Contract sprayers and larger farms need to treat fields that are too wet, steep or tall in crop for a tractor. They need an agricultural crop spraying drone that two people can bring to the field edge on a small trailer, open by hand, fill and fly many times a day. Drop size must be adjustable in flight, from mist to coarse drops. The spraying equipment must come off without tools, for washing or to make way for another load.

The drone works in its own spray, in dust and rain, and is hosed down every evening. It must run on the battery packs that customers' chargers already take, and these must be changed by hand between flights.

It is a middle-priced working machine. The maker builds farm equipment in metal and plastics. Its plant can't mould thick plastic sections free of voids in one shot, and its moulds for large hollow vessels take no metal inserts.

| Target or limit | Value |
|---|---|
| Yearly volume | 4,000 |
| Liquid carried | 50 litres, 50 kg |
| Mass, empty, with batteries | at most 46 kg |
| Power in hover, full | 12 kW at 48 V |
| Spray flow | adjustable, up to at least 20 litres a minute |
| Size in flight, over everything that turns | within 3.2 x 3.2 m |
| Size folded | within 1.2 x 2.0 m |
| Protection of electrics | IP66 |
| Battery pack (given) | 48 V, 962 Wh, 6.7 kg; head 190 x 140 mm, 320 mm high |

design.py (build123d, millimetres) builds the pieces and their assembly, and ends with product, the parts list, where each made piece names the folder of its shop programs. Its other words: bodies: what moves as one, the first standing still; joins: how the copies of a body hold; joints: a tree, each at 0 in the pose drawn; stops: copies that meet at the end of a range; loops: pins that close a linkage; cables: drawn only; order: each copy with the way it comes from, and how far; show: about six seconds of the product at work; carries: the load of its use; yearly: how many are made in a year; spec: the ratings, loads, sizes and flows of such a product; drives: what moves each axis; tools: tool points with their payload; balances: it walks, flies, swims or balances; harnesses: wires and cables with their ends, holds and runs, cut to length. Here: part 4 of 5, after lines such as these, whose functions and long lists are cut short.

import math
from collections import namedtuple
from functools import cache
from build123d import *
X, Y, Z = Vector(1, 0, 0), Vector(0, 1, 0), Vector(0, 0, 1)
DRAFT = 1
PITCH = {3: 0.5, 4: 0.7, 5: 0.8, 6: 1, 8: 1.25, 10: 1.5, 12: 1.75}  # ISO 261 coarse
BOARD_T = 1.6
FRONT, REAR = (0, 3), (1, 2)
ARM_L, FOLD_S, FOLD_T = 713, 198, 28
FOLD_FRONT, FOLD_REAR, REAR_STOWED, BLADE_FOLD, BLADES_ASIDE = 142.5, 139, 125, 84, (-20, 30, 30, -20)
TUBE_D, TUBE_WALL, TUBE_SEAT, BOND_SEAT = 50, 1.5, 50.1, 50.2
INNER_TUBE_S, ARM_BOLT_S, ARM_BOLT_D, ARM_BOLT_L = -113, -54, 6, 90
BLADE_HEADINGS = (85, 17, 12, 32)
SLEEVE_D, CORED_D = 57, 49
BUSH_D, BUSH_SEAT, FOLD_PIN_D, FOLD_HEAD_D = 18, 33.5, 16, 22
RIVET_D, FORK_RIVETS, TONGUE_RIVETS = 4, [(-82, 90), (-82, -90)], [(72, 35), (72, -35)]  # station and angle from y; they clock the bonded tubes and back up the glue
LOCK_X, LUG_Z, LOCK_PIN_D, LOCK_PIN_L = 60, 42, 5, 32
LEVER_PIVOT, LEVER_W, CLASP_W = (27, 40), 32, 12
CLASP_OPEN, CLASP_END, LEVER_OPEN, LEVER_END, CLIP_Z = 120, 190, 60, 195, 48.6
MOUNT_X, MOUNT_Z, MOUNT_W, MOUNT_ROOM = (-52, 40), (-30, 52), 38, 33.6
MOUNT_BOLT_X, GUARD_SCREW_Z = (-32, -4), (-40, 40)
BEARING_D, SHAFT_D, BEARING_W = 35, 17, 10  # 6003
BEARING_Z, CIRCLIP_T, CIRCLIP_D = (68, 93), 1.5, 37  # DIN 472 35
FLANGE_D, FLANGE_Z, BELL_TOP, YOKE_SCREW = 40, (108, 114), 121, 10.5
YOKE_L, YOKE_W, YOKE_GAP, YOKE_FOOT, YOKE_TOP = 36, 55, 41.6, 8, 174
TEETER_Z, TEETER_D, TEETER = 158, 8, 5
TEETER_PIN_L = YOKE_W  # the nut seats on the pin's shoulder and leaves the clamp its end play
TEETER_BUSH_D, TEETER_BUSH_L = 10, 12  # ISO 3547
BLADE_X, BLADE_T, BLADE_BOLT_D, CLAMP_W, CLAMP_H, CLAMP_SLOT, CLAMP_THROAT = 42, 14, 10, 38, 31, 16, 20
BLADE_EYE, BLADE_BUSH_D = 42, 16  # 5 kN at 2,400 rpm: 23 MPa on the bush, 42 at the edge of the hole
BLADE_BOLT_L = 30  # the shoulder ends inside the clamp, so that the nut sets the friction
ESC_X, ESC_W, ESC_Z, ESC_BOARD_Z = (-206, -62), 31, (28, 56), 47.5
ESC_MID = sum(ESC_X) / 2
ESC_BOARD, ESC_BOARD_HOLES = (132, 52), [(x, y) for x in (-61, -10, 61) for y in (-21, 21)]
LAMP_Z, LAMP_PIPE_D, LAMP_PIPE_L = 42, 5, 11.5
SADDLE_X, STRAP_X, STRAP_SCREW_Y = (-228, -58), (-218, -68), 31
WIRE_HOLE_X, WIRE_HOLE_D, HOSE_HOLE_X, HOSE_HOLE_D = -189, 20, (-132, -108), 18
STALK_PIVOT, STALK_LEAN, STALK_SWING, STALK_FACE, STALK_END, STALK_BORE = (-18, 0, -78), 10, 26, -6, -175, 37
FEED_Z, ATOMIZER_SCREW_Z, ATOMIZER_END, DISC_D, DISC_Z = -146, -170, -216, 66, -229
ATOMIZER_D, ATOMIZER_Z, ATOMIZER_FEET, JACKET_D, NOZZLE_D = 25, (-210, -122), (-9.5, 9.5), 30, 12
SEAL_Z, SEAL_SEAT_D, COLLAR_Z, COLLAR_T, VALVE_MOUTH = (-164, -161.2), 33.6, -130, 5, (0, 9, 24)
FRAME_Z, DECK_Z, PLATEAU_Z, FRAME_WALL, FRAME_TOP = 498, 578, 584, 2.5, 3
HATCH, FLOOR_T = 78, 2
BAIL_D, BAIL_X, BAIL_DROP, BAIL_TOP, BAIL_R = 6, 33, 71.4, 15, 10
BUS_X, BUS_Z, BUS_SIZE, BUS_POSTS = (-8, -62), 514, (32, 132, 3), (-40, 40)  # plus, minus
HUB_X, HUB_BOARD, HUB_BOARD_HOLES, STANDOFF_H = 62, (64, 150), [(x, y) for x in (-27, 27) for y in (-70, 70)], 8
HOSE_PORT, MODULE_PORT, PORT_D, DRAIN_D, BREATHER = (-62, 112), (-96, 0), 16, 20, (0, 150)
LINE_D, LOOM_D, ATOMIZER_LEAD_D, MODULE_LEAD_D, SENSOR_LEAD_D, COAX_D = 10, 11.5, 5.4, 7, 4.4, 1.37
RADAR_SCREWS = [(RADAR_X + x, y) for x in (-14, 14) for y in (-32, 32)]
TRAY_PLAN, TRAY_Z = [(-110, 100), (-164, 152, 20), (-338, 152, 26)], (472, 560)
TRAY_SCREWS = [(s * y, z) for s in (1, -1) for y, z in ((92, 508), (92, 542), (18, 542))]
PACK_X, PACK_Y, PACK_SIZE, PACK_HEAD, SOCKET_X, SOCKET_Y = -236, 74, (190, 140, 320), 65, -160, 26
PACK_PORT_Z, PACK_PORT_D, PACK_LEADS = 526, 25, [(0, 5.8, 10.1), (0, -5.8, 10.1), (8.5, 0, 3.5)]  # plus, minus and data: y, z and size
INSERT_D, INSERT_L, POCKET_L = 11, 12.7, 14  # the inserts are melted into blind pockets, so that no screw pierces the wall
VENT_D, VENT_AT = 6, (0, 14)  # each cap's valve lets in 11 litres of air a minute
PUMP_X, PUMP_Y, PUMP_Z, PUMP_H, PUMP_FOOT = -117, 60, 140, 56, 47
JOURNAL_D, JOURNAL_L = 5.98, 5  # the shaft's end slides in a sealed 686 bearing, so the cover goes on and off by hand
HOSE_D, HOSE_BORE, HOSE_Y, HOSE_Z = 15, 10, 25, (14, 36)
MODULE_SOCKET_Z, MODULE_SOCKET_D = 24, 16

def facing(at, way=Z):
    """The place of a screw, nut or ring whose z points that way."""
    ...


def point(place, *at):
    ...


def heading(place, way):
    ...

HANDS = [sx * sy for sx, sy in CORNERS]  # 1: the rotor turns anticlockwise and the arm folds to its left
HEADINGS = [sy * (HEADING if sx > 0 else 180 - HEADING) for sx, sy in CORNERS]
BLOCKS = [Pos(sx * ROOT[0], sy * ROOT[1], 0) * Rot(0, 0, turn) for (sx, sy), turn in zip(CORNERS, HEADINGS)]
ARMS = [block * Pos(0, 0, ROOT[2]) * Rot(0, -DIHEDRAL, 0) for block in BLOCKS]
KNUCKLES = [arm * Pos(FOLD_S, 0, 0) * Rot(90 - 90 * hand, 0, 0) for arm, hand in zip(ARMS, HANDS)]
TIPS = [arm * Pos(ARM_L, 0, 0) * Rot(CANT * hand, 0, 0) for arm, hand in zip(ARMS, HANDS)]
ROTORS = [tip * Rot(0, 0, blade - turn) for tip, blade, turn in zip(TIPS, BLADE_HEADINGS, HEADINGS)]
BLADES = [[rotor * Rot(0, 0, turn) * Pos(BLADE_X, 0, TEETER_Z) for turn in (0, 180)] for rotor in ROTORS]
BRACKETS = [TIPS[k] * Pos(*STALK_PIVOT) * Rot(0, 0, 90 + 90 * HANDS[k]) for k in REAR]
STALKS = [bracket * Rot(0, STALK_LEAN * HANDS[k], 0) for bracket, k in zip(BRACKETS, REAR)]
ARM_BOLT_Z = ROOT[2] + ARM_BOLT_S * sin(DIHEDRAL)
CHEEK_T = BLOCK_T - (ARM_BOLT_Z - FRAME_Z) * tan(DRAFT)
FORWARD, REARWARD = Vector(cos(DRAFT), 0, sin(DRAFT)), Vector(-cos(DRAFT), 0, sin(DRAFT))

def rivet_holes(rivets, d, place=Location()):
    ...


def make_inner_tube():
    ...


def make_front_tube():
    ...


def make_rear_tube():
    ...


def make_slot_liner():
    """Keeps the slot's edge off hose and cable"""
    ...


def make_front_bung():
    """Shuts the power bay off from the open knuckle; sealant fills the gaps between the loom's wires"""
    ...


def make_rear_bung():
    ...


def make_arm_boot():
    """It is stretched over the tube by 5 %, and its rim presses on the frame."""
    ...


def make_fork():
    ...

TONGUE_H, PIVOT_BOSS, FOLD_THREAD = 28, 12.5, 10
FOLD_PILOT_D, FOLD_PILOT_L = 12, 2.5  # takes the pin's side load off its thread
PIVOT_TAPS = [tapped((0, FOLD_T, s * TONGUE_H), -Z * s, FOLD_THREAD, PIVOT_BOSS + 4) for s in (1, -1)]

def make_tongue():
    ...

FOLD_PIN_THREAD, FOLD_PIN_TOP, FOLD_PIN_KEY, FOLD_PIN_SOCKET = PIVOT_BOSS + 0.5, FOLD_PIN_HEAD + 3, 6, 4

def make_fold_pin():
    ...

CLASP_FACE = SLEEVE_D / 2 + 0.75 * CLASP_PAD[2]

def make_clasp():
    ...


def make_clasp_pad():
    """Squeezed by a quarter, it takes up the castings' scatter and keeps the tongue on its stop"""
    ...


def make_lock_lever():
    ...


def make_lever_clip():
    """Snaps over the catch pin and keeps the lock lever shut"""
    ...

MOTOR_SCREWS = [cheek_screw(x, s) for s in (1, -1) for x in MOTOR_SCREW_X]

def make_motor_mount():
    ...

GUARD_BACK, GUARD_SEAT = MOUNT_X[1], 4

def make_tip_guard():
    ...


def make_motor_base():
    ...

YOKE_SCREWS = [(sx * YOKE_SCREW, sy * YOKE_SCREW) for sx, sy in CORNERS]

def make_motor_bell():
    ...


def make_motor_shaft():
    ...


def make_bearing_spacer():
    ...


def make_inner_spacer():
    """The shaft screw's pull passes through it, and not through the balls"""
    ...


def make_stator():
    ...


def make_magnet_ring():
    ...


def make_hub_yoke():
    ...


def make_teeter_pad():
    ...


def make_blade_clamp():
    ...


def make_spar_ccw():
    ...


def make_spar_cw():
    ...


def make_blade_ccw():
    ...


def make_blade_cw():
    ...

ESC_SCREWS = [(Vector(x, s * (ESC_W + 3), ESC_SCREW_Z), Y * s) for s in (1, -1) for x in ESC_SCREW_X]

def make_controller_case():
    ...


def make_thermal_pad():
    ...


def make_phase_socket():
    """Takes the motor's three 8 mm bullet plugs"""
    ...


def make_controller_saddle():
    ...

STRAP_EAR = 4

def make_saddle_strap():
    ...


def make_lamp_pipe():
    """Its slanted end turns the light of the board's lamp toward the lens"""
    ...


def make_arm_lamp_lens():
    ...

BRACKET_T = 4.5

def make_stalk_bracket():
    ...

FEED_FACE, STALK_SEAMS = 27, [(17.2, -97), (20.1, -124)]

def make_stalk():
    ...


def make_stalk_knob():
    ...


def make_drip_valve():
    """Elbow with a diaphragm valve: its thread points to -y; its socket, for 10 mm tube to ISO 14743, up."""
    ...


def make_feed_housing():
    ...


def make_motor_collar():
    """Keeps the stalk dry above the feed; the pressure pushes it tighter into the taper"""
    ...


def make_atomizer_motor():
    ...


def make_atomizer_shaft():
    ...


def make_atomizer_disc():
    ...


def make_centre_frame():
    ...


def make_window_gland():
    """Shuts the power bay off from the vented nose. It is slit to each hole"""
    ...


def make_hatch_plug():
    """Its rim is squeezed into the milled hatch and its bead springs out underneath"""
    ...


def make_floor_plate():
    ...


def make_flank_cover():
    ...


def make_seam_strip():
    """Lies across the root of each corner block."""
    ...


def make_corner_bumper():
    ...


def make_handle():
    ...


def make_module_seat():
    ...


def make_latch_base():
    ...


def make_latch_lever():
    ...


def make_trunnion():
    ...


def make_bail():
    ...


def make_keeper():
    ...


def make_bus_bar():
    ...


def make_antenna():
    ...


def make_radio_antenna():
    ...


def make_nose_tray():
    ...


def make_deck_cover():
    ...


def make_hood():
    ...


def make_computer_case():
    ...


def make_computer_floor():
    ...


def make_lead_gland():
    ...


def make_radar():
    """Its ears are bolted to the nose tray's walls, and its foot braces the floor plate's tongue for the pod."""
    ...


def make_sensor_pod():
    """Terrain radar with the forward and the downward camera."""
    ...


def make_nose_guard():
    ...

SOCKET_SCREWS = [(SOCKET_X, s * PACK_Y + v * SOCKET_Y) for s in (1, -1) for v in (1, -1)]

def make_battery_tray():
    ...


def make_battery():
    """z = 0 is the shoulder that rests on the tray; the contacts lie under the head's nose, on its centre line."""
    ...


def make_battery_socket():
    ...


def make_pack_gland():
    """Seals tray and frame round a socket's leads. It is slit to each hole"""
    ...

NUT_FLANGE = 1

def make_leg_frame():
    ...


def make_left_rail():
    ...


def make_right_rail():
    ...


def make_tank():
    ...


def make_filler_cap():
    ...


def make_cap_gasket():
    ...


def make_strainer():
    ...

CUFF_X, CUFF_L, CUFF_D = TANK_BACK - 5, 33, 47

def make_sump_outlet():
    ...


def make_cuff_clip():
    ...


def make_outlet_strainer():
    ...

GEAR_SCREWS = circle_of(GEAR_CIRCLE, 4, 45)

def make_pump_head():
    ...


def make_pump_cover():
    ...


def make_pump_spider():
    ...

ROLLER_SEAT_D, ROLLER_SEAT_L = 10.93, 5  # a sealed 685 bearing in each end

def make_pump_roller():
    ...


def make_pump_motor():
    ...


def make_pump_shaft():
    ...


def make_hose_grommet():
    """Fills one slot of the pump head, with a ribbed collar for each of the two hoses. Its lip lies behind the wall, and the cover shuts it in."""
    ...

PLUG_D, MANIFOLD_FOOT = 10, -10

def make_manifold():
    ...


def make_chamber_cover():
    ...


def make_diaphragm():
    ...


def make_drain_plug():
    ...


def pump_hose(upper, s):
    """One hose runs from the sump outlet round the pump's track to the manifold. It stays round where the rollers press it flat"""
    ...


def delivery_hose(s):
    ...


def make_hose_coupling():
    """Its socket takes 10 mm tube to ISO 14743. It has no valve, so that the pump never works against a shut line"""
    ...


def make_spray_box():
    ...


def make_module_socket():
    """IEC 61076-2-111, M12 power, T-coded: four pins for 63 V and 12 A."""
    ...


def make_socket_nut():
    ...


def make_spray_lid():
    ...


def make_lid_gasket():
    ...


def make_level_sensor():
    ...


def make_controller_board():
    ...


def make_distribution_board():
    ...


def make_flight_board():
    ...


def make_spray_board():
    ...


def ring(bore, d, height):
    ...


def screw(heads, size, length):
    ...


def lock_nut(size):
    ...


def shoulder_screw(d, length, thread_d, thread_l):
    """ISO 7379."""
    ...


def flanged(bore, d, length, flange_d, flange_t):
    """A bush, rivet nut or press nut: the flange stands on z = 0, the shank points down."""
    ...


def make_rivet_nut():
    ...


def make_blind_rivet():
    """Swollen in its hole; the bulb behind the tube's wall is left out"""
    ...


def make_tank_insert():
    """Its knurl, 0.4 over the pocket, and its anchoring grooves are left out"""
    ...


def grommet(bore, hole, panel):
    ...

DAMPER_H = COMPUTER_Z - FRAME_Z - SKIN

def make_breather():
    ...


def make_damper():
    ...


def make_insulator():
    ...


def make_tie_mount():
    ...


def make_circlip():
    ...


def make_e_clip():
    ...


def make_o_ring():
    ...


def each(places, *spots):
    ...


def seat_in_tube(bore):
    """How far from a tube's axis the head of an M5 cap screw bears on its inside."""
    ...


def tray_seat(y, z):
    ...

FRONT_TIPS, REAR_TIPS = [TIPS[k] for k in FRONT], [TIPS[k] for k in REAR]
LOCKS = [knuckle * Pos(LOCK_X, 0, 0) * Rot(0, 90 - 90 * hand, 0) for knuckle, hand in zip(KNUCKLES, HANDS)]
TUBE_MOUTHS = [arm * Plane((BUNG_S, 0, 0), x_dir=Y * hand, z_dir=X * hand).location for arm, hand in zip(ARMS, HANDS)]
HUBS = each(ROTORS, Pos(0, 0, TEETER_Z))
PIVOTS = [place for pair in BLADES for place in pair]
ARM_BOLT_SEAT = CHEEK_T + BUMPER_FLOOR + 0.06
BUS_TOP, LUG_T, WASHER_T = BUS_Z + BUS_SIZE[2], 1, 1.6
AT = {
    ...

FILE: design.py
    "Tray screw": [facing(tray_seat(y, z), REARWARD) for y, z in TRAY_SCREWS],
    "Pack gland": [Pos(tray_seat(s * PACK_Y, PACK_PORT_Z)) * Rot(0, DRAFT, 0) for s in (1, -1)],
    "Battery socket": [Pos(SOCKET_X, s * PACK_Y, TRAY_Z[1]) for s in (1, -1)],
    "Socket screw": [Pos(x, y, TRAY_Z[1] + 3) for x, y in SOCKET_SCREWS],
    "Battery": [Pos(PACK_X, s * PACK_Y, TRAY_Z[1]) for s in (1, -1)],

    "Inner tube": ARMS,
    "Arm boot": each(ARMS, Rot(0, 90, 0)),
    "Front bung": [TUBE_MOUTHS[k] for k in FRONT],
    "Rear bung": [TUBE_MOUTHS[k] for k in REAR],
    "Arm bolt": [block * facing((ARM_BOLT_S, hand * ARM_BOLT_SEAT, ARM_BOLT_Z), Y * hand) for block, hand in zip(BLOCKS, HANDS)],
    "Arm nut": [block * facing((ARM_BOLT_S, -hand * (CHEEK_T + 0.05), ARM_BOLT_Z), -Y * hand) for block, hand in zip(BLOCKS, HANDS)],
    "Fork": KNUCKLES,
    "Fork rivet": each(KNUCKLES, *(facing(hole.at, -hole.along) for hole in rivet_holes(FORK_RIVETS, SLEEVE_D))),
    "Fold bush": each(KNUCKLES, *(facing((0, FOLD_T, s * BUSH_SEAT), Z * s) for s in (1, -1))),
    "Fold pin": each(KNUCKLES, *(facing((0, FOLD_T, s * TONGUE_H), Z * s) for s in (1, -1))),
    "Tongue": KNUCKLES,
    "Tongue rivet": each(KNUCKLES, *(facing(hole.at, -hole.along) for hole in rivet_holes(TONGUE_RIVETS, SLEEVE_D))),
    "Clasp": LOCKS,
    "Clasp pad": each(LOCKS, Pos(0, CLASP_FACE + 0.1, 0) * Rot(90, 0, 0)),
    "Clasp pin": each(LOCKS, facing((-LOCK_PIN_L / 2, 0, -LUG_Z), X)),
    "Catch pin": each(LOCKS, facing((-LOCK_PIN_L / 2, 0, LUG_Z), X)),
    "Lever pin": each(LOCKS, facing((-LOCK_PIN_L / 2, *LEVER_PIVOT), X)),
    "Lock lever": LOCKS,
    "Lever clip": LOCKS,
    "Clip screw": each(LOCKS, facing((0, 0, CLIP_Z - 0.4), -Z)),
    "Front tube": FRONT_TIPS,
    "Rear tube": REAR_TIPS,
    "Slot liner": REAR_TIPS,
    "Motor mount": TIPS,
    "Front mount bolt": each(FRONT_TIPS, *(Pos(x, 0, -seat_in_tube(TUBE_D - 2 * TUBE_WALL)) for x in MOUNT_BOLT_X)),
    "Rear mount bolt": each(REAR_TIPS, *(Pos(x, 0, -seat_in_tube(TUBE_D - 2 * TUBE_WALL)) for x in MOUNT_BOLT_X)),
    "Mount nut": [tip * facing((x, 0, MOUNT_Z[0] - BRACKET_T * (k in REAR)), -Z) for k, tip in enumerate(TIPS) for x in MOUNT_BOLT_X],
    "Tip guard": TIPS,
    "Tip guard screw": each(TIPS, *(facing((GUARD_BACK + GUARD_SEAT, 0, z), X) for z in GUARD_SCREW_Z)),
    "Controller saddle": TIPS,
    "Arm grommet": each(TIPS, Pos(WIRE_HOLE_X, 0, ESC_Z[0])),
    "Saddle strap": each(TIPS, *(Pos(x, 0, 0) for x in STRAP_X)),
    "Strap screw": each(TIPS, *(facing((x, s * STRAP_SCREW_Y, -STRAP_EAR), -Z) for x in STRAP_X for s in (1, -1))),
    "Controller case": TIPS,
    "Thermal pad": each(TIPS, Pos(ESC_MID + 25, 0, ESC_BOARD_Z)),
    "Controller board": each(TIPS, Pos(ESC_MID, 0, ESC_BOARD_Z) * Rot(180, 0, 0)),
    "Phase socket": TIPS,
    "Controller board screw": each(TIPS, *(facing((ESC_MID + x, y, ESC_BOARD_Z - BOARD_T), -Z) for x, y in ESC_BOARD_HOLES)),
    "Controller screw": each(TIPS, *(facing(at + way * 0.05, way) for at, way in ESC_SCREWS)),
    "Lamp pipe": each(TIPS, Pos(ESC_X[0], 0, LAMP_Z)),
    "Arm lamp lens": TIPS,
    "Motor base": TIPS,
    "Motor washer": each(TIPS, *(facing(at, way) for at, way in MOTOR_SCREWS)),
    "Motor screw": each(TIPS, *(facing(at + way * WASHER_T, way) for at, way in MOTOR_SCREWS)),
    "Motor bearing outer": each(TIPS, *(Pos(0, 0, z) for z in BEARING_Z)),
    "Motor bearing inner": each(TIPS, *(Pos(0, 0, z) for z in BEARING_Z)),
    "Bearing spacer": each(TIPS, Pos(0, 0, BEARING_Z[0] + BEARING_W)),
    "Inner spacer": each(TIPS, Pos(0, 0, BEARING_Z[0] + BEARING_W)),
    "Circlip": each(TIPS, Pos(0, 0, BEARING_Z[0] - CIRCLIP_T)),
    "Stator": TIPS,
    "Magnet ring": ROTORS,
    "Motor bell": ROTORS,
    "Motor shaft": ROTORS,
    "Shaft washer": each(ROTORS, facing((0, 0, BEARING_Z[0]), -Z)),
    "Shaft screw": each(ROTORS, facing((0, 0, BEARING_Z[0] - 4), -Z)),
    "Hub yoke": ROTORS,
    "Yoke screw": each(ROTORS, *(Pos(x, y, BELL_TOP + YOKE_FOOT) for x, y in YOKE_SCREWS)),
    "Teeter pad": each(ROTORS, Pos(0, 0, BELL_TOP + YOKE_FOOT)),
    "Teeter pin": each(HUBS, facing((0, YOKE_W / 2, 0), Y)),
    "Teeter nut": each(HUBS, facing((0, -YOKE_W / 2, 0), -Y)),
    "Teeter washer": each(HUBS, *(facing((0, s * CLAMP_W / 2, 0), Y * s) for s in (1, -1))),
    "Blade clamp": HUBS,
    "Teeter bush": each(HUBS, *(facing((0, s * (CLAMP_W / 2 - TEETER_BUSH_L - 0.2), 0), Y * s) for s in (1, -1))),
    "CCW blade": BLADES[0] + BLADES[2],
    "CW blade": BLADES[1] + BLADES[3],
    "CCW spar": BLADES[0] + BLADES[2],
    "CW spar": BLADES[1] + BLADES[3],
    "Blade bush": each(PIVOTS, Pos(0, 0, 0.1 - BLADE_T / 2)),
    "Friction washer": each(PIVOTS, *(facing((0, 0, s * BLADE_T / 2), Z * s) for s in (1, -1))),
    "Blade bolt": each(PIVOTS, Pos(0, 0, CLAMP_H / 2)),
    "Blade nut": each(PIVOTS, facing((0, 0, -CLAMP_H / 2), -Z)),
    "Stalk bracket": BRACKETS,
    "Stalk": STALKS,
    "Stalk knob": each(STALKS, facing((0, STALK_FACE - 4, 0), -Y)),
    "Stalk nut": each(STALKS, Pos(0, STALK_FACE + 4, 0) * Rot(-90, 0, 0)),
    "Drip valve": each(STALKS, Pos(0, FEED_FACE, FEED_Z)),
    "Feed housing": STALKS,
    "Motor collar": each(STALKS, Pos(0, 0, COLLAR_Z)),
    "Atomizer motor": STALKS,
    "Atomizer shaft": STALKS,
    "Atomizer motor screw": each(STALKS, *(facing((x, 0, ATOMIZER_END), -Z) for x in ATOMIZER_FEET)),
    "Atomizer seal": each(STALKS, Pos(0, 0, sum(SEAL_Z) / 2)),
    "Atomizer screw": each(STALKS, *(facing((s * 20.8, 0, ATOMIZER_SCREW_Z), X * s) for s in (1, -1))),
    "Atomizer disc": each(STALKS, Pos(0, 0, DISC_Z)),
    "Disc screw": each(STALKS, facing((0, 0, DISC_Z), -Z)),
}


def placed(piece, name):
    return [place * piece for place in AT[name]]


if __name__ == "__main__":
    assembly = Compound(children=[
        *placed(make_tank(), "Tank"),  # Tank
        *placed(make_tank_insert(), "Tank insert"),  # Tank insert
        *placed(make_leg_frame(), "Leg frame"),  # Leg frame
        *placed(make_left_rail(), "Left rail"),  # Left rail
        *placed(make_right_rail(), "Right rail"),  # Right rail
        *placed(screw("button", 5, 12), "Leg bolt"),  # Leg bolt
        *placed(make_rivet_nut(), "Leg nut"),  # Leg nut
        *placed(screw("cap", 5, 12), "Arch screw"),  # Arch screw
        *placed(screw("button", 5, 12), "Rail screw"),  # Rail screw
        *placed(make_keeper(), "Keeper"),  # Keeper
        *placed(screw("button", 5, 12), "Keeper screw"),  # Keeper screw
        *placed(make_strainer(), "Neck strainer"),  # Neck strainer
        *placed(make_cap_gasket(), "Cap gasket"),  # Cap gasket
        *placed(make_filler_cap(), "Filler cap"),  # Filler cap
        *placed(flanged(4, VENT_D + 0.6, 10, 10, 1), "Vent valve"),  # Vent valve
        *placed(make_outlet_strainer(), "Outlet strainer"),  # Outlet strainer
        *placed(make_sump_outlet(), "Sump outlet"),  # Sump outlet
        *placed(ring(38, CUFF_D, CUFF_L), "Sump cuff"),  # Sump cuff
        *placed(make_cuff_clip(), "Cuff clip"),  # Cuff clip
        *placed(make_pump_head(), "Pump head"),  # Pump head
        *placed(make_pump_motor(), "Pump motor"),  # Pump motor
        *placed(make_pump_shaft(), "Pump shaft"),  # Pump shaft
        *placed(screw("button", 4, 10), "Pump motor screw"),  # Pump motor screw
        *placed(make_pump_spider(), "Pump spider"),  # Pump spider
        *placed(ring(0, 5, 45), "Roller pin"),  # Roller pin
        *placed(make_pump_roller(), "Pump roller"),  # Pump roller
        *placed(ring(5, 6.9, ROLLER_SEAT_L), "Roller bearing inner"),  # Roller bearing inner
        *placed(ring(7.1, 11, ROLLER_SEAT_L), "Roller bearing outer"),  # Roller bearing outer
        *placed(ring(6, 8.2, JOURNAL_L), "Pump bearing inner"),  # Pump bearing inner
        *placed(ring(8.4, 13, JOURNAL_L), "Pump bearing outer"),  # Pump bearing outer
        *placed(make_pump_cover(), "Pump cover"),  # Pump cover
        *placed(screw("pan", 3.5, 13), "Pump cover screw"),  # Pump cover screw
        *placed(screw("button", 5, 12), "Pump screw"),  # Pump screw
        *placed(make_hose_grommet(), "Hose grommet"),  # Hose grommet
        *placed(make_manifold(), "Manifold"),  # Manifold
        *placed(make_diaphragm(), "Diaphragm"),  # Diaphragm
        *placed(make_chamber_cover(), "Chamber cover"),  # Chamber cover
        *placed(screw("pan", 3.5, 13), "Chamber screw"),  # Chamber screw
        *placed(make_drain_plug(), "Drain plug"),  # Drain plug
        *placed(pump_hose(0, 1), "Lower left pump hose"),  # Lower left pump hose
        *placed(pump_hose(1, 1), "Upper left pump hose"),  # Upper left pump hose
        *placed(pump_hose(0, -1), "Lower right pump hose"),  # Lower right pump hose
        *placed(pump_hose(1, -1), "Upper right pump hose"),  # Upper right pump hose
        *placed(delivery_hose(1), "Left delivery hose"),  # Left delivery hose
        *placed(delivery_hose(-1), "Right delivery hose"),  # Right delivery hose
        *placed(ring(HOSE_D - 0.4, HOSE_D + 2.4, 5), "Hose clamp"),  # Hose clamp
        *placed(make_hose_coupling(), "Hose coupling"),  # Hose coupling
        *placed(screw("button", 5, 12), "Coupling screw"),  # Coupling screw
        *placed(make_spray_box(), "Spray box"),  # Spray box
        *placed(screw("button", 5, 12), "Spray box screw"),  # Spray box screw
        *placed(make_module_socket(), "Module socket"),  # Module socket
        *placed(make_socket_nut(), "Socket nut"),  # Socket nut
        *placed(make_spray_board(), "Spray board"),  # Spray board
        *placed(screw("pan", 2.9, 8), "Spray board screw"),  # Spray board screw
        *placed(make_lid_gasket(), "Lid gasket"),  # Lid gasket
        *placed(make_spray_lid(), "Spray lid"),  # Spray lid
        *placed(screw("pan", 3.5, 13), "Lid screw"),  # Lid screw
        *placed(grommet(5.4, 12, 2), "Lid grommet"),  # Lid grommet
        *placed(make_level_sensor(), "Level sensor"),  # Level sensor
        *placed(screw("button", 5, 12), "Sensor screw"),  # Sensor screw
        *placed(make_centre_frame(), "Centre frame"),  # Centre frame
        *placed(make_floor_plate(), "Floor plate"),  # Floor plate
        *placed(screw("button", 4, 8), "Floor screw"),  # Floor screw
        *placed(screw("button", 5, 12), "Root screw"),  # Root screw
        *placed(flanged(5, 6.4, 0.9, 8.7, 2), "Seat nut"),  # Seat nut
        *placed(make_module_seat(), "Module seat"),  # Module seat
        *placed(screw("button", 5, 10), "Seat screw"),  # Seat screw
        *placed(flanged(4, 5.4, 0.9, 7.9, 2), "Floor nut"),  # Floor nut
        *placed(grommet(DRAIN_D, DRAIN_D + 4, FLOOR_T), "Floor grommet"),  # Floor grommet
        *placed(grommet(LINE_D, PORT_D, FLOOR_T), "Line grommet"),  # Line grommet
        *placed(grommet(MODULE_LEAD_D, PORT_D, FLOOR_T), "Module grommet"),  # Module grommet
        *placed(make_breather(), "Breather"),  # Breather
        *placed(make_window_gland(), "Window gland"),  # Window gland
        *placed(make_hatch_plug(), "Hatch plug"),  # Hatch plug
        *placed(make_tie_mount(), "Tie mount"),  # Tie mount
        *placed(make_insulator(), "Insulator"),  # Insulator
        *placed(screw("button", 5, 8), "Insulator screw"),  # Insulator screw
        *placed(make_bus_bar(), "Bus bar"),  # Bus bar
        *placed(flanged(5, 6.4, 0.9, 8.7, 2), "Terminal nut"),  # Terminal nut
        *placed(screw("button", 5, 8), "Terminal screw"),  # Terminal screw
        *placed(ring(3, 4.2, STANDOFF_H), "Standoff"),  # Standoff
        *placed(make_distribution_board(), "Distribution board"),  # Distribution board
        *placed(screw("button", 3, 6), "Board screw"),  # Board screw
        *placed(make_flank_cover(), "Flank cover"),  # Flank cover
        *placed(screw("cap", 4, 10), "Cover screw"),  # Cover screw
        *placed(make_seam_strip(), "Seam strip"),  # Seam strip
        *placed(screw("button", 3, 6), "Seam screw"),  # Seam screw
        *placed(make_corner_bumper(), "Corner bumper"),  # Corner bumper
        *placed(make_handle(), "Handle"),  # Handle
        *placed(screw("cap", 5, 12), "Handle screw"),  # Handle screw
        *placed(make_latch_base(), "Latch base"),  # Latch base
        *placed(screw("cap", 5, 12), "Latch screw"),  # Latch screw
        *placed(ring(0, 5.04, 40), "Latch pin"),  # Latch pin
        *placed(make_latch_lever(), "Latch lever"),  # Latch lever
        *placed(ring(0, 5.04, 40), "Latch catch pin"),  # Latch catch pin
        *placed(make_lever_clip(), "Latch clip"),  # Latch clip
        *placed(screw("pan", 2.2, 4.5), "Latch clip screw"),  # Latch clip screw
        *placed(make_trunnion(), "Trunnion"),  # Trunnion
        *placed(make_e_clip(), "Trunnion clip"),  # Trunnion clip
        *placed(make_bail(), "Bail"),  # Bail
        *placed(lock_nut(6), "Bail nut"),  # Bail nut
        *placed(make_antenna(), "RTK antenna"),  # RTK antenna
        *placed(screw("cap", 4, 12), "Antenna screw"),  # Antenna screw
        *placed(make_radio_antenna(), "Radio antenna"),  # Radio antenna
        *placed(make_nose_tray(), "Nose tray"),  # Nose tray
        *placed(screw("cap", 5, 12), "Nose screw"),  # Nose screw
        *placed(make_damper(), "Damper"),  # Damper
        *placed(lock_nut(4), "Damper nut"),  # Damper nut
        *placed(screw("button", 4, 8), "Damper screw"),  # Damper screw
        *placed(make_computer_floor(), "Computer floor"),  # Computer floor
        *placed(make_flight_board(), "Flight board"),  # Flight board
        *placed(make_computer_case(), "Computer case"),  # Computer case
        *placed(make_lead_gland(), "Lead gland"),  # Lead gland
        *placed(flanged(0, 2.95, 27, 4, 0.6), "Light pipe"),  # Light pipe
        *placed(screw("button", 3, 8), "Case screw"),  # Case screw
        *placed(make_radar(), "Obstacle radar"),  # Obstacle radar
        *placed(screw("button", 5, 12), "Radar screw"),  # Radar screw
        *placed(screw("button", 4, 12), "Radar side screw"),  # Radar side screw
        *placed(lock_nut(4), "Radar side nut"),  # Radar side nut
        *placed(make_sensor_pod(), "Sensor pod"),  # Sensor pod
        *placed(screw("button", 4, 8), "Pod screw"),  # Pod screw
        *placed(make_nose_guard(), "Nose guard"),  # Nose guard
        *placed(screw("cap", 4, 20), "Nose guard screw"),  # Nose guard screw
        *placed(make_deck_cover(), "Deck cover"),  # Deck cover
        *placed(screw("cap", 4, 10), "Deck screw"),  # Deck screw
        *placed(make_hood(), "Hood"),  # Hood
        *placed(screw("pan", 3.5, 13), "Hood screw"),  # Hood screw
        *placed(make_battery_tray(), "Battery tray"),  # Battery tray
        *placed(screw("cap", 5, 12), "Tray screw"),  # Tray screw
        *placed(make_pack_gland(), "Pack gland"),  # Pack gland
        *placed(make_battery_socket(), "Battery socket"),  # Battery socket
        *placed(screw("pan", 3.5, 13), "Socket screw"),  # Socket screw
        *placed(make_battery(), "Battery"),  # Battery
        *placed(make_inner_tube(), "Inner tube"),  # Inner tube
        *placed(make_arm_boot(), "Arm boot"),  # Arm boot
        *placed(make_front_bung(), "Front bung"),  # Front bung
        *placed(make_rear_bung(), "Rear bung"),  # Rear bung
        *placed(shoulder_screw(ARM_BOLT_D, ARM_BOLT_L, 5, 9.5), "Arm bolt"),  # Arm bolt
        *placed(lock_nut(5), "Arm nut"),  # Arm nut
        *placed(make_fork(), "Fork"),  # Fork
        *placed(make_blind_rivet(), "Fork rivet"),  # Fork rivet
        *placed(flanged(FOLD_PIN_D + 0.02, BUSH_D + 0.05, 3.5, 24, 1), "Fold bush"),  # Fold bush
        *placed(make_fold_pin(), "Fold pin"),  # Fold pin
        *placed(make_tongue(), "Tongue"),  # Tongue
        *placed(make_blind_rivet(), "Tongue rivet"),  # Tongue rivet
        *placed(make_clasp(), "Clasp"),  # Clasp
        *placed(make_clasp_pad(), "Clasp pad"),  # Clasp pad
        *placed(ring(0, 5.04, 32), "Clasp pin"),  # Clasp pin
        *placed(ring(0, 5.04, 32), "Catch pin"),  # Catch pin
        *placed(ring(0, 5.04, 32), "Lever pin"),  # Lever pin
        *placed(make_lock_lever(), "Lock lever"),  # Lock lever
        *placed(make_lever_clip(), "Lever clip"),  # Lever clip
        *placed(screw("pan", 2.2, 4.5), "Clip screw"),  # Clip screw
        *placed(make_front_tube(), "Front tube"),  # Front tube
        *placed(make_rear_tube(), "Rear tube"),  # Rear tube
        *placed(make_slot_liner(), "Slot liner"),  # Slot liner
        *placed(make_motor_mount(), "Motor mount"),  # Motor mount
        *placed(screw("cap", 5, 16), "Front mount bolt"),  # Front mount bolt
        *placed(screw("cap", 5, 20), "Rear mount bolt"),  # Rear mount bolt
        *placed(lock_nut(5), "Mount nut"),  # Mount nut
        *placed(make_tip_guard(), "Tip guard"),  # Tip guard
        *placed(screw("button", 4, 10), "Tip guard screw"),  # Tip guard screw
        *placed(make_controller_saddle(), "Controller saddle"),  # Controller saddle
        *placed(flanged(12, WIRE_HOLE_D + 0.8, 2.5, WIRE_HOLE_D + 4, 1.5), "Arm grommet"),  # Arm grommet
        *placed(make_saddle_strap(), "Saddle strap"),  # Saddle strap
        *placed(screw("pan", 3.5, 13), "Strap screw"),  # Strap screw
        *placed(make_controller_case(), "Controller case"),  # Controller case
        *placed(make_thermal_pad(), "Thermal pad"),  # Thermal pad
        *placed(make_controller_board(), "Controller board"),  # Controller board
        *placed(make_phase_socket(), "Phase socket"),  # Phase socket
        *placed(screw("button", 3, 6), "Controller board screw"),  # Controller board screw
        *placed(screw("button", 3, 6), "Controller screw"),  # Controller screw
        *placed(make_lamp_pipe(), "Lamp pipe"),  # Lamp pipe
        *placed(make_arm_lamp_lens(), "Arm lamp lens"),  # Arm lamp lens
        *placed(make_motor_base(), "Motor base"),  # Motor base
        *placed(ring(6.4, 18, WASHER_T), "Motor washer"),  # Motor washer
        *placed(screw("cap", 6, 12), "Motor screw"),  # Motor screw
        *placed(ring(23, BEARING_D, BEARING_W), "Motor bearing outer"),  # Motor bearing outer
        *placed(ring(SHAFT_D, 22.8, BEARING_W), "Motor bearing inner"),  # Motor bearing inner
        *placed(make_bearing_spacer(), "Bearing spacer"),  # Bearing spacer
        *placed(make_inner_spacer(), "Inner spacer"),  # Inner spacer
        *placed(make_circlip(), "Circlip"),  # Circlip
        *placed(make_stator(), "Stator"),  # Stator
        *placed(make_magnet_ring(), "Magnet ring"),  # Magnet ring
        *placed(make_motor_bell(), "Motor bell"),  # Motor bell
        *placed(make_motor_shaft(), "Motor shaft"),  # Motor shaft
        *placed(ring(8.4, 21, 4), "Shaft washer"),  # Shaft washer
        *placed(screw("cap", 8, 16), "Shaft screw"),  # Shaft screw
        *placed(make_hub_yoke(), "Hub yoke"),  # Hub yoke
        *placed(screw("cap", 5, 20), "Yoke screw"),  # Yoke screw
        *placed(make_teeter_pad(), "Teeter pad"),  # Teeter pad
        *placed(shoulder_screw(TEETER_D, TEETER_PIN_L, 6, 11), "Teeter pin"),  # Teeter pin
        *placed(lock_nut(6), "Teeter nut"),  # Teeter nut
        *placed(ring(8.4, 16, 1.6), "Teeter washer"),  # Teeter washer
        *placed(make_blade_clamp(), "Blade clamp"),  # Blade clamp
        *placed(ring(TEETER_D + 0.02, TEETER_BUSH_D + 0.04, TEETER_BUSH_L), "Teeter bush"),  # Teeter bush
        *placed(make_blade_ccw(), "CCW blade"),  # CCW blade
        *placed(make_blade_cw(), "CW blade"),  # CW blade
        *placed(make_spar_ccw(), "CCW spar"),  # CCW spar
        *placed(make_spar_cw(), "CW spar"),  # CW spar
        *placed(ring(BLADE_BOLT_D + 0.04, BLADE_BUSH_D, BLADE_T - 0.2), "Blade bush"),  # Blade bush
        *placed(ring(10.5, 30, (CLAMP_SLOT - BLADE_T) / 2), "Friction washer"),  # Friction washer
        *placed(shoulder_screw(BLADE_BOLT_D, BLADE_BOLT_L, 8, 13), "Blade bolt"),  # Blade bolt
        *placed(lock_nut(8), "Blade nut"),  # Blade nut
        *placed(make_stalk_bracket(), "Stalk bracket"),  # Stalk bracket
        *placed(make_stalk(), "Stalk"),  # Stalk
        *placed(make_stalk_knob(), "Stalk knob"),  # Stalk knob
        *placed(lock_nut(8), "Stalk nut"),  # Stalk nut
        *placed(make_drip_valve(), "Drip valve"),  # Drip valve
        *placed(make_feed_housing(), "Feed housing"),  # Feed housing
        *placed(make_motor_collar(), "Motor collar"),  # Motor collar
        *placed(make_atomizer_motor(), "Atomizer motor"),  # Atomizer motor
        *placed(make_atomizer_shaft(), "Atomizer shaft"),  # Atomizer shaft
        *placed(screw("button", 3, 10), "Atomizer motor screw"),  # Atomizer motor screw
        *placed(make_o_ring(), "Atomizer seal"),  # Atomizer seal
        *placed(screw("pan", 2.9, 6.5), "Atomizer screw"),  # Atomizer screw
        *placed(make_atomizer_disc(), "Atomizer disc"),  # Atomizer disc
        *placed(screw("button", 3, 8), "Disc screw"),  # Disc screw
    ])


def made(folder, material, finish, **more):
    return dict(folder=folder, material=material, finish=finish, **more)


def bought(name, material=None, finish=None, grams=None, **more):
    return dict(bought=name, **(dict(material=material, finish=finish, grams=grams) if material else {}), **more)


def stainless(name):
    return dict(bought=name, material="stainless steel 304", finish="stainless steel")


def thread(male, d, pitch, start, end):
    return {"male": male, "d": d, "pitch": pitch, "from": start, "to": end}


def female(size, at, way):
    return thread(False, size, PITCH[size], at, Vector(at) + way)


PIECES = {
    "Tank": made("tank", "HDPE", "#ecebe4 plastic"),
    "Tank insert": bought("large-body knurled heat-set insert M5 for polyethylene, 11.4 x 12.7", "aluminium", "aluminium", 3, threads=[female(5, (0, 0, 0), -Z * INSERT_L)]),
    "Leg frame": made("leg_frame", "aluminium 6063-T6", "black paint"),
    "Left rail": made("left_rail", "aluminium A380", "black paint"),
    "Right rail": made("right_rail", "aluminium A380", "black paint"),
    "Leg bolt": stainless("ISO7380 M5x12 with thread lock"),
    "Leg nut": bought("sealed closed-end rivet nut M5", "stainless steel 316", "stainless steel", 3, threads=[female(5, (0, 0, NUT_FLANGE), -Z * 16)]),
    "Arch screw": stainless("ISO4762 M5x12 with thread lock"),
    "Rail screw": stainless("ISO7380 M5x12 with thread lock"),
    "Keeper": made("keeper", "stainless steel 304", "stainless steel"),
    "Keeper screw": stainless("ISO7380 M5x12 with thread lock"),
    "Neck strainer": bought("filler basket strainer 82 mm, 50 mesh", "stainless steel 316", "stainless steel", 28),
    "Cap gasket": made("cap_gasket", "rubber EPDM", "black rubber"),
    "Filler cap": made("filler_cap", "PP", "#77736e plastic"),
    "Vent valve": bought("duckbill vent valve 6 mm", "rubber FKM", "black rubber", 0.5),
    "Outlet strainer": bought("top-hat strainer 39 mm, 20 mesh", "PP", "black plastic", 5),
    "Sump outlet": made("sump_outlet", "PP", "black plastic"),
    "Sump cuff": bought("EPDM suction hose 38 x 47, cut to length", "rubber EPDM", "black rubber", 22),
    "Cuff clip": bought("worm drive hose clip DIN 3017 32 to 50", "stainless steel 304", "stainless steel", 18, flexible=True),
    "Pump head": made("pump_head", "PA6-GF30", "black plastic"),
    "Pump motor": bought("brushless planetary gear motor 42 mm 14:1, 48 V 120 W, with Hall encoder and driver", "steel", "black paint", 430, threads=[female(4, (x, y, PUMP_H), Z * 8) for x, y in GEAR_SCREWS]),
    "Pump shaft": bought("brushless planetary gear motor 42 mm 14:1, 48 V 120 W, with Hall encoder and driver", "steel", "steel", 30),
    "Pump motor screw": stainless("ISO7380 M4x10 with thread lock"),
    "Pump spider": made("pump_spider", "sintered stainless steel", "stainless steel"),
    "Roller pin": stainless("ISO2338 5x45"),
    "Pump roller": made("pump_roller", "acetal (POM)", "white plastic"),
    "Roller bearing inner": bought("BEARING 685"),
    "Roller bearing outer": bought("BEARING 685"),
    "Pump bearing inner": bought("BEARING 686"),
    "Pump bearing outer": bought("BEARING 686"),
    "Pump cover": made("pump_cover", "PA6-GF30", "black plastic"),
    "Pump cover screw": stainless("TAPPING 3.5x13"),
    "Pump screw": stainless("ISO7380 M5x12 with thread lock"),
    "Hose grommet": made("hose_grommet", "rubber EPDM", "black rubber"),
    "Manifold": made("manifold", "PP", "black plastic"),
    "Diaphragm": made("diaphragm", "rubber FKM", "black rubber"),
    "Chamber cover": made("chamber_cover", "PP", "black plastic"),
    "Chamber screw": stainless("TAPPING 3.5x13"),
    "Drain plug": bought("knurled screw plug M10 x 20 with captive FKM seal", "PP", "black plastic", 4, threads=[thread(True, PLUG_D, PITCH[PLUG_D], (0, 0, 0), (0, 0, -2 * PLUG_D))]),
    "Lower left pump hose": bought("silicone pump hose 15 x 10, cut to length", "silicone", "#e9e4d8 plastic", 55, tube=HOSE_D),
    "Upper left pump hose": bought("silicone pump hose 15 x 10, cut to length", "silicone", "#e9e4d8 plastic", 58, tube=HOSE_D),
    "Lower right pump hose": bought("silicone pump hose 15 x 10, cut to length", "silicone", "#e9e4d8 plastic", 55, tube=HOSE_D),
    "Upper right pump hose": bought("silicone pump hose 15 x 10, cut to length", "silicone", "#e9e4d8 plastic", 58, tube=HOSE_D),
    "Left delivery hose": bought("braided silicone hose 15 x 10, 6 bar, cut to length", "silicone", "#e9e4d8 plastic", 24, tube=HOSE_D),
    "Right delivery hose": bought("braided silicone hose 15 x 10, 6 bar, cut to length", "silicone", "#e9e4d8 plastic", 24, tube=HOSE_D),
    "Hose clamp": bought("nylon snap hose clip 15 mm", "PA6", "black plastic", 1, flexible=True),
    "Hose coupling": bought("push-in coupling for 10 mm tube with a 10 mm hose tail and foot, 10 bar", "PP", "black plastic", 16),
    "Coupling screw": stainless("ISO7380 M5x12 with thread lock"),
    "Spray box": made("spray_box", "PA6-GF30", "black plastic"),
    "Spray box screw": stainless("ISO7380 M5x12 with a seal under the head and thread lock"),
    "Module socket": bought("M12 power panel socket, T-coded, 4 pins 63 V 12 A, IP67, with leads", "brass", "nickel", 20, threads=[thread(True, MODULE_SOCKET_D, 1.5, (0, 0, 0), (0, 0, -8))]),
    "Socket nut": bought("lock nut M16 x 1.5", "brass", "nickel", 3, threads=[thread(False, MODULE_SOCKET_D, 1.5, (0, 0, 0), (0, 0, 2.8))]),
    "Spray board": made("spray_board", "FR4", "green"),
    "Spray board screw": stainless("TAPPING 2.9x8"),
    "Lid gasket": made("lid_gasket", "rubber EPDM", "black rubber"),
    "Spray lid": made("spray_lid", "PA6-GF30", "black plastic"),
    "Lid screw": stainless("TAPPING 3.5x13"),
    "Lid grommet": bought("membrane cable grommet M12 for 3 to 5 mm, IP67", "rubber EPDM", "black rubber", 1),  # its membrane closes round the cable
    "Level sensor": bought("60 GHz radar level sensor for plastic tanks, reads through the roof, 20 to 1000 mm, potted, 12 V, 0.5 to 4.5 V out", "PP", "black plastic", 45),
    "Sensor screw": stainless("ISO7380 M5x12 with thread lock"),
    "Centre frame": made("centre_frame", "aluminium A380", "#26272a paint"),
    "Floor plate": made("floor_plate", "aluminium 5052-H32", "black anodised"),
    "Floor screw": stainless("ISO7380 M4x8 with thread lock"),
    "Root screw": stainless("ISO7380 M5x12 with thread lock"),
    "Seat nut": bought("CLINCH M5"),
    "Module seat": made("module_seat", "TPU", "black plastic"),
    "Seat screw": stainless("ISO7380 M5x10 with thread lock"),
    "Floor nut": bought("CLINCH M4"),
    "Floor grommet": bought("cable grommet 20 x 24 x 2", "rubber EPDM", "black rubber", 2),
    "Line grommet": bought("sealing grommet for a 16 hole and 10 mm tube, IP67", "rubber EPDM", "black rubber", 1),
    "Module grommet": bought("sealing grommet for a 16 hole and 7 mm cable, IP67", "rubber EPDM", "black rubber", 1),
    "Breather": bought("snap-in membrane vent with seal, for a 6.4 hole, IP67", "PA6", "black plastic", 1),
    "Window gland": made("window_gland", "rubber EPDM", "black rubber"),
    "Hatch plug": made("hatch_plug", "rubber EPDM", "black rubber"),
    "Tie mount": bought("push-in cable tie mount", "PA6", "black plastic", 3),
    "Insulator": bought("standoff insulator 16 mm, M5, 600 V", "bakelite", "#a8281e plastic", 12, threads=[female(5, (0, 0, 0), Z * 7), female(5, (0, 0, BUS_Z - FRAME_Z), -Z * 6)]),
    "Insulator screw": stainless("ISO7380 M5x8 with thread lock"),
    "Bus bar": made("bus_bar", "copper", "copper"),
    "Terminal nut": bought("CLINCH M5"),
    "Terminal screw": stainless("ISO7380 M5x8 with thread lock"),
    "Standoff": bought("STANDOFF M3x8"),
    "Distribution board": made("distribution_board", "FR4", "green"),
    "Board screw": stainless("ISO7380 M3x6 with thread lock"),
    "Flank cover": made("flank_cover", "PA6-GF30", "black plastic"),
    "Cover screw": stainless("ISO4762 M4x10 with thread lock"),
    "Seam strip": made("seam_strip", "PA6-GF30", "black plastic"),
    "Seam screw": stainless("ISO7380 M3x6 with thread lock"),
    "Corner bumper": made("corner_bumper", "PA6-GF30", "black plastic"),
    "Handle": made("handle", "PA6-GF30", "black plastic"),
    "Handle screw": stainless("ISO4762 M5x12 with thread lock"),
    "Latch base": made("latch_base", "aluminium A380", "black paint"),
    "Latch screw": stainless("ISO4762 M5x12 with thread lock"),
    "Latch pin": bought("coiled spring pin ISO 8748 5 x 40", "stainless spring steel 301", "stainless steel", 4.4),
    "Latch lever": made("latch_lever", "PA6-GF30", "black plastic"),
    "Latch catch pin": bought("coiled spring pin ISO 8748 5 x 40", "stainless spring steel 301", "stainless steel", 4.4),
    "Latch clip": bought("spring clip for 5 mm rod, screw fixing", "stainless spring steel 301", "stainless steel", 0.6, flexible=True),
    "Latch clip screw": stainless("TAPPING 2.2x4.5"),
    "Trunnion": made("trunnion", "stainless steel 303", "stainless steel"),
    "Trunnion clip": stainless("DIN6799 9"),
    "Bail": made("bail", "stainless steel 304", "stainless steel", threads=[thread(True, BAIL_D, PITCH[BAIL_D], (s * BAIL_X, 0, BAIL_TOP), (s * BAIL_X, 0, 0)) for s in (1, -1)]),
    "Bail nut": stainless("ISO7040 M6"),
    "RTK antenna": bought("helical RTK GNSS antenna with sealed flange and SMA socket", "ASA", "black plastic", 60),
    "Antenna screw": stainless("ISO4762 M4x12 with nylon patch"),
    "Radio antenna": bought("self-adhesive radio link antenna with SMA socket", "ABS", "black plastic", 12),
    "Nose tray": made("nose_tray", "PA6-GF30", "black plastic"),
    "Nose screw": stainless("ISO4762 M5x12 with thread lock"),
    "Damper": bought("rubber vibration mount 15 x 20, M4 male and female", "rubber NR", "black rubber", 8, threads=[thread(True, 4, PITCH[4], (0, 0, 0), (0, 0, -10)), female(4, (0, 0, DAMPER_H), -Z * 9)]),
    "Damper nut": stainless("ISO10511 M4"),
    "Damper screw": stainless("ISO7380 M4x8 with thread lock"),
    "Computer floor": made("computer_floor", "aluminium 5052-H32", "aluminium"),
    "Flight board": made("flight_board", "FR4", "green"),
    "Computer case": made("computer_case", "aluminium A380", "aluminium"),
    "Lead gland": made("lead_gland", "rubber EPDM", "black rubber"),
    "Light pipe": bought("flanged light pipe 3 x 27", "PC", "#3c9bd0 plastic", 0.3),
    "Case screw": stainless("ISO7380 M3x8 with thread lock"),
    "Obstacle radar": bought("4D imaging obstacle radar 1.5 to 80 m, 12 V 12 W, CAN", "ASA", "#35383c plastic", 620, threads=[female(5, (x, y, FRAME_Z), Z * 11) for x, y in RADAR_SCREWS]),
    "Radar screw": stainless("ISO7380 M5x12 with nylon patch"),
    "Radar side screw": stainless("ISO7380 M4x12"),
    "Radar side nut": stainless("ISO10511 M4"),
    "Sensor pod": bought("terrain radar with forward and downward cameras and 2.4 GHz video transmitter, 12 V 10 W, CAN", "ASA", "black plastic", 330),
    "Pod screw": stainless("ISO7380 M4x8 with nylon patch"),
    "Nose guard": made("nose_guard", "aluminium 6063-T6", "#c4141e paint"),
    "Nose guard screw": stainless("ISO4762 M4x20 with thread lock"),
    "Deck cover": made("deck_cover", "ASA", "#2e3033 plastic"),
    "Deck screw": stainless("ISO4762 M4x10 with nylon patch"),
    "Hood": made("hood", "ASA", "#cf1f2b plastic"),
    "Hood screw": stainless("TAPPING 3.5x13"),
    "Battery tray": made("battery_tray", "PA6-GF30", "black plastic"),
    "Tray screw": stainless("ISO4762 M5x12 with thread lock"),
    "Pack gland": made("pack_gland", "rubber EPDM", "black rubber"),
    "Battery socket": bought("potted blade battery socket 60 V 300 A with three data contacts and leads", "PBT-GF30", "black plastic", 85),
    "Socket screw": stainless("TAPPING 3.5x13"),
    "Battery": bought("13S lithium polymer smart battery 48.1 V 20 Ah 962 Wh with protection BMS, thermistor, fuse and solid-state switch", "PC-ABS", "#75797d plastic", 6700),
    "Inner tube": made("inner_tube", "aluminium 7075-T6", "black anodised"),
    "Arm boot": made("arm_boot", "rubber EPDM", "black rubber"),

    "Front bung": made("front_bung", "rubber EPDM", "black rubber"),
    "Rear bung": made("rear_bung", "rubber EPDM", "black rubber"),
    "Arm bolt": bought("shoulder screw 6 x 90 M5", "stainless steel 304", "stainless steel", 23, threads=[thread(True, 5, PITCH[5], (0, 0, -ARM_BOLT_L), (0, 0, -ARM_BOLT_L - 9.5))]),
    "Arm nut": stainless("ISO7040 M5"),
    "Fork": made("fork", "aluminium A380", "black paint"),
    "Fork rivet": bought("sealed blind rivet ISO 15973 4 x 9.5", "aluminium", "black anodised", 0.8),
    "Fold bush": bought("flanged bronze-backed PTFE plain bush 16 x 18 x 4.5", "phosphor bronze", "bronze", 3.6),
    "Fold pin": made("fold_pin", "stainless steel 304", "stainless steel", threads=[thread(True, FOLD_THREAD, PITCH[FOLD_THREAD], (0, 0, -FOLD_PIN_THREAD), (0, 0, -FOLD_PILOT_L - PITCH[FOLD_THREAD]))]),
    "Tongue": made("tongue", "aluminium A380", "black paint", threads=[female(FOLD_THREAD, h.at, h.along * PIVOT_BOSS) for h in PIVOT_TAPS]),
    "Tongue rivet": bought("sealed blind rivet ISO 15973 4 x 9.5", "aluminium", "black anodised", 0.8),
    "Clasp": made("clasp", "aluminium 7075-T6", "black anodised"),
    "Clasp pad": made("clasp_pad", "rubber EPDM", "black rubber"),
    "Clasp pin": bought("coiled spring pin ISO 8748 5 x 32", "stainless spring steel 301", "stainless steel", 3.5),
    "Catch pin": bought("coiled spring pin ISO 8748 5 x 32", "stainless spring steel 301", "stainless steel", 3.5),
    "Lever pin": bought("coiled spring pin ISO 8748 5 x 32", "stainless spring steel 301", "stainless steel", 3.5),
    "Lock lever": made("lock_lever", "PA6-GF30", "#cf1f2b plastic"),
    "Lever clip": bought("spring clip for 5 mm rod, screw fixing", "stainless spring steel 301", "stainless steel", 0.6, flexible=True),
    "Clip screw": stainless("TAPPING 2.2x4.5"),
    "Front tube": made("front_tube", "aluminium 7075-T6", "black anodised"),
    "Rear tube": made("rear_tube", "aluminium 7075-T6", "black anodised"),
    "Slot liner": bought("edge grommet strip for 1.5 mm, cut to length", "rubber EPDM", "black rubber", 1),
    "Motor mount": made("motor_mount", "aluminium A380", "black paint"),
    "Front mount bolt": stainless("ISO4762 M5x16"),
    "Rear mount bolt": stainless("ISO4762 M5x20"),
    "Mount nut": stainless("ISO7040 M5"),
    "Tip guard": made("tip_guard", "TPU", "#d8242a plastic"),
    "Tip guard screw": stainless("ISO7380 M4x10 with thread lock"),
    "Controller saddle": made("controller_saddle", "PA6-GF30", "black plastic"),
    "Arm grommet": bought("split sealing grommet 12 x 20", "rubber EPDM", "black rubber", 1),
    "Saddle strap": made("saddle_strap", "PA6-GF30", "black plastic"),
    "Strap screw": stainless("TAPPING 3.5x13"),
    "Controller case": made("controller_case", "aluminium A380", "black paint"),
    "Thermal pad": bought("soft thermal gap pad 6 W/mK, 52 x 42 x 1.5", "silicone", "grey rubber", 10),
    "Controller board": made("controller_board", "FR4", "green"),
    "Phase socket": bought("right-angle board socket for three 8 mm bullet plugs, 170 A", "PBT-GF30 V0", "black plastic", 12),
    "Controller board screw": stainless("ISO7380 M3x6 with thread lock"),
    "Controller screw": stainless("ISO7380 M3x6 with thread lock"),
    "Lamp pipe": bought("right-angle light pipe 5 mm", "PC", "clear", 0.3),
    "Arm lamp lens": made("arm_lamp_lens", "PC", "white plastic"),
    "Motor base": made("motor_base", "aluminium A380", "black paint"),
    "Motor washer": bought("large washer ISO 7093 M6", "stainless steel 304", "stainless steel", 2.8),
    "Motor screw": stainless("ISO4762 M6x12 with thread lock"),
    "Motor bearing outer": bought("BEARING 6003"),
    "Motor bearing inner": bought("BEARING 6003"),
    "Bearing spacer": made("bearing_spacer", "aluminium 6061-T6", "aluminium"),
    "Inner spacer": made("inner_spacer", "aluminium 6061-T6", "aluminium"),
    "Circlip": bought("internal retaining clip DIN 472 35 x 1.5", "spring steel", "blackened steel", 3, flexible=True),
    "Stator": bought("frameless brushless outrunner motor 136 x 27, 48 V 4 kW, 80 rpm/V, windings potted in resin", "electrical steel", "copper", 1150),
    "Magnet ring": bought("frameless brushless outrunner motor 136 x 27, 48 V 4 kW, 80 rpm/V, windings potted in resin", "steel", "black paint", 480),
    "Motor bell": made("motor_bell", "aluminium A380", "black paint"),
    "Motor shaft": made("motor_shaft", "stainless steel 303", "stainless steel"),
    "Shaft washer": bought("heavy washer DIN 7349 8.4", "stainless steel 304", "stainless steel", 9),
    "Shaft screw": stainless("ISO4762 M8x16 with thread lock"),
    "Hub yoke": made("hub_yoke", "aluminium 6061-T6", "black anodised"),
    "Yoke screw": stainless("ISO4762 M5x20 with thread lock"),
    "Teeter pad": made("teeter_pad", "rubber EPDM", "black rubber"),
    "Teeter pin": bought("shoulder screw ISO 7379 8 x 55 M6", "stainless steel 304", "stainless steel", 29, threads=[thread(True, 6, PITCH[6], (0, 0, -TEETER_PIN_L), (0, 0, -TEETER_PIN_L - 11))]),
    "Teeter nut": stainless("ISO7040 M6"),
    "Teeter washer": bought("NYLON M8"),
    "Blade clamp": made("blade_clamp", "aluminium 7075-T6", "black anodised"),
    "Teeter bush": bought("bronze-backed PTFE plain bush 8 x 10 x 12", "phosphor bronze", "bronze", 2.7),
    "CCW blade": made("ccw_blade", "PA6-GF30", "#2b2e33 plastic"),
    "CW blade": made("cw_blade", "PA6-GF30", "#2b2e33 plastic"),
    "CCW spar": made("ccw_spar", "PA6-GF30", "#2b2e33 plastic"),
    "CW spar": made("cw_spar", "PA6-GF30", "#2b2e33 plastic"),
    "Blade bush": bought("sintered bronze plain bush 10 x 16 x 14", "sintered bronze", "bronze", 11),
    "Friction washer": bought("nylon thrust washer 10.5 x 30 x 1", "PA6", "black plastic", 0.7),
    "Blade bolt": bought("shoulder screw ISO 7379 10 x 30 M8", "stainless steel 304", "stainless steel", 32, threads=[thread(True, 8, PITCH[8], (0, 0, -BLADE_BOLT_L), (0, 0, -BLADE_BOLT_L - 13))]),
    "Blade nut": stainless("ISO7040 M8"),
    "Stalk bracket": made("stalk_bracket", "PA6-GF30", "black plastic"),
    "Stalk": made("stalk", "PA6-GF30", "black plastic"),
    "Stalk knob": bought("clamping knob 44 mm with M8 x 20 stud", "PA6", "black plastic", 28, threads=[thread(True, 8, PITCH[8], (0, 0, 0), (0, 0, -20))]),
    "Stalk nut": stainless("ISO7040 M8"),
    "Drip valve": bought("anti-drip diaphragm valve elbow M12, push-in for 10 mm tube, FKM", "PP", "black plastic", 12, threads=[thread(True, 12, PITCH[12], (0, 0, 0), (0, -9, 0))]),
    "Feed housing": made("feed_housing", "PA6-GF30", "black plastic"),
    "Motor collar": made("motor_collar", "rubber FKM", "black rubber"),
    "Atomizer motor": bought("submersible brushless atomizer motor 25 mm, stainless, 48 V 170 W, with Hall encoder and driver", "stainless steel 316", "stainless steel", 200, threads=[female(3, (x, 0, ATOMIZER_Z[0]), Z * 5) for x in ATOMIZER_FEET]),
    "Atomizer shaft": bought("submersible brushless atomizer motor 25 mm, stainless, 48 V 170 W, with Hall encoder and driver", "stainless steel 316", "stainless steel", 4, threads=[female(3, (0, 0, DISC_Z + 2), Z * 8)]),
    "Atomizer motor screw": stainless("ISO7380 M3x10 with thread lock"),
    "Atomizer seal": bought("ORING 33x2"),
    "Atomizer screw": stainless("TAPPING 2.9x6.5"),
    "Atomizer disc": made("atomizer_disc", "acetal (POM)", "black plastic"),
    "Disc screw": stainless("ISO7380 M3x8 with thread lock"),
}


# Bodies, joints and joins

def share(name, k=0, parts=1):
    """The copies of a piece; of several like sub-assemblies, those of the k-th."""
    count = len(AT[name]) // parts
    return [f"{name}-{k * count + i + 1}" for i in range(count)]


def shares(k, parts, *names):
    return [copy for name in names for copy in share(name, k, parts)]


def place_of(copy):
    name, _, number = copy.rpartition("-")
    return AT[name][int(number) - 1]


def hinge(name, on, moves, place, at, axis, copies, kind="hinge", **more):
    BODIES[moves] = copies
    JOINTS.append(dict(name=name, type=kind, on=on, moves=moves, at=point(place, *at), axis=heading(place, axis), **more))


def join(kind, copies, other):
    JOINS.extend([copy, other, kind] for copy in copies)


BODIES, JOINTS, JOINS, DRIVES, STOPS, LOOPS, STOWED = {"airframe": ["Centre frame-1"]}, [], [], [], [], [], {}
ARM_NAMES, SIDE_NAMES = ["front left", "rear left", "rear right", "front right"], ["left", "right"]
OUTER_TUBES = ["Front tube-1", "Rear tube-1", "Rear tube-2", "Front tube-2"]
BUNGS = [tube.replace("tube", "bung") for tube in OUTER_TUBES]
MOUNT_BOLTS = [share("Rear mount bolt" if k in REAR else "Front mount bolt", k // 2, 2) for k in range(4)]
PROPELLERS = [share("CCW blade" if hand > 0 else "CW blade", k // 2, 2) for k, hand in enumerate(HANDS)]
HOSES = [[f"Lower {side} pump hose-1", f"Upper {side} pump hose-1", f"{side.capitalize()} delivery hose-1"] for side in SIDE_NAMES]

for k, arm in enumerate(ARM_NAMES):
    n, tube = k + 1, OUTER_TUBES[k]
    unlocked = {f"{arm} lock lever": LEVER_OPEN, f"{arm} clasp": CLASP_OPEN}
    stowed = {f"{arm} rotor": (HANDS[k] * (HEADINGS[k] + 90 - BLADE_HEADINGS[k]) + BLADES_ASIDE[k]) % 360, f"{arm} blade 1": BLADE_FOLD, f"{arm} blade 2": -BLADE_FOLD}
    STOWED.update(stowed)
    hinge(f"{arm} fold", "airframe", f"{arm} arm", KNUCKLES[k], (0, FOLD_T, 0), Z,
          [tube, *MOUNT_BOLTS[k], *shares(k, 4, "Tongue", "Tongue rivet", "Fold pin", "Motor mount", "Mount nut", "Tip guard", "Tip guard screw", "Controller saddle", "Arm grommet", "Saddle strap", "Strap screw", "Controller case", "Thermal pad",
                         "Controller board", "Phase socket", "Controller board screw", "Controller screw", "Lamp pipe", "Arm lamp lens", "Motor base", "Motor washer", "Motor screw", "Motor bearing outer", "Bearing spacer", "Circlip", "Stator")],
          range=[0, FOLD_REAR if k in REAR else FOLD_FRONT], after={**unlocked, **stowed}, holds_by=[f"Clasp pad-{n}", f"Tongue-{n}"])
    hinge(f"{arm} clasp", "airframe", f"{arm} clasp", LOCKS[k], (0, 0, -LUG_Z), -X, shares(k, 4, "Clasp", "Clasp pad", "Lever pin"),
          range=[0, CLASP_END], after={f"{arm} lock lever": LEVER_OPEN}, holds_by="hand")
    hinge(f"{arm} lock lever", f"{arm} clasp", f"{arm} lock lever", LOCKS[k], (0, *LEVER_PIVOT), -X, shares(k, 4, "Lock lever", "Lever clip", "Clip screw"),
          range=[0, LEVER_END], holds_by=[f"Lever clip-{n}", f"Catch pin-{n}"])  # the clip's jaws spring apart over the pin
    hinge(f"{arm} rotor", f"{arm} arm", f"{arm} rotor", TIPS[k], (0, 0, BEARING_Z[1]), Z * HANDS[k],
          shares(k, 4, "Motor shaft", "Motor bell", "Magnet ring", "Motor bearing inner", "Inner spacer", "Shaft washer", "Shaft screw", "Hub yoke", "Yoke screw", "Teeter pad", "Teeter pin", "Teeter nut", "Teeter washer"))
    hinge(f"{arm} teeter", f"{arm} rotor", f"{arm} hub", HUBS[k], (0, 0, 0), Y, shares(k, 4, "Blade clamp", "Teeter bush", "Friction washer", "Blade bolt", "Blade nut"),
          range=[-TEETER, TEETER], holds_by=[f"Teeter pad-{n}", f"Blade clamp-{n}"])
    for i, blade in enumerate(PROPELLERS[k]):
        bush, spar = share("Blade bush", 2 * k + i, 8), blade.replace("blade", "spar")
        hinge(f"{arm} blade {i + 1}", f"{arm} hub", f"{arm} blade {i + 1}", BLADES[k][i], (0, 0, 0), Z, [blade, spar, *bush], range=[-90, 90], holds_by=[share("Friction washer", 2 * k + i, 8)[0], blade])
        join("press", bush, blade)
        join("overmould", [blade], spar)
    DRIVES.append(dict(joint=f"{arm} rotor", by=[f"Stator-{n}", f"Magnet ring-{n}"], rated=15, peak=29, speed=2400 * 6))
    STOPS += [dict(joint=f"{arm} teeter", at=s * TEETER, between=[f"Blade clamp-{n}", f"Hub yoke-{n}"]) for s in (1, -1)]
    STOPS.append(dict(joint=f"{arm} fold", at=0, between=[f"Tongue-{n}", f"Fork-{n}"]))
    join("glue", [f"Fork-{n}"], f"Inner tube-{n}")
    join("press", [f"Arm boot-{n}", BUNGS[k]], f"Inner tube-{n}")
    join("press", shares(k, 4, "Fold bush", "Clasp pin", "Catch pin"), f"Fork-{n}")
    join("press", [f"Lever pin-{n}"], f"Clasp-{n}")
    join("glue", [f"Clasp pad-{n}"], f"Clasp-{n}")
    join("glue", [f"Tongue-{n}"], tube)
    join("glue", [f"Inner tube-{n}"], "Centre frame-1")  # epoxy fills both seats, and seals them
    join("glue", share("Fold pin", k, 4), f"Tongue-{n}")  # high-strength thread lock on thread and pilot: 25 N m to undo, against under 1 N m from the bush
    join("crimp", share("Fork rivet", k, 4), f"Fork-{n}")
    join("crimp", share("Tongue rivet", k, 4), f"Tongue-{n}")
    join("clamp", share("Saddle strap", k, 4), tube)
    join("press", [f"Arm grommet-{n}"], f"Controller saddle-{n}")
    join("glue", [f"Thermal pad-{n}"], f"Controller case-{n}")  # it clings by its own tack
    join("solder", [f"Phase socket-{n}"], f"Controller board-{n}")
    join("press", [f"Lamp pipe-{n}"], f"Controller case-{n}")
    join("glue", [f"Arm lamp lens-{n}"], f"Controller saddle-{n}")
    join("press", share("Motor bearing outer", k, 4), f"Motor base-{n}")  # a transition fit, held by lip, spacer and circlip
    join("press", share("Motor bearing inner", k, 4), f"Motor shaft-{n}")  # a transition fit, clamped by the shaft screw
    join("glue", [f"Stator-{n}"], f"Motor base-{n}")
    join("glue", [f"Magnet ring-{n}"], f"Motor bell-{n}")
    join("press", share("Teeter bush", k, 4), f"Blade clamp-{n}")
    join("glue", [f"Teeter pad-{n}"], f"Hub yoke-{n}")
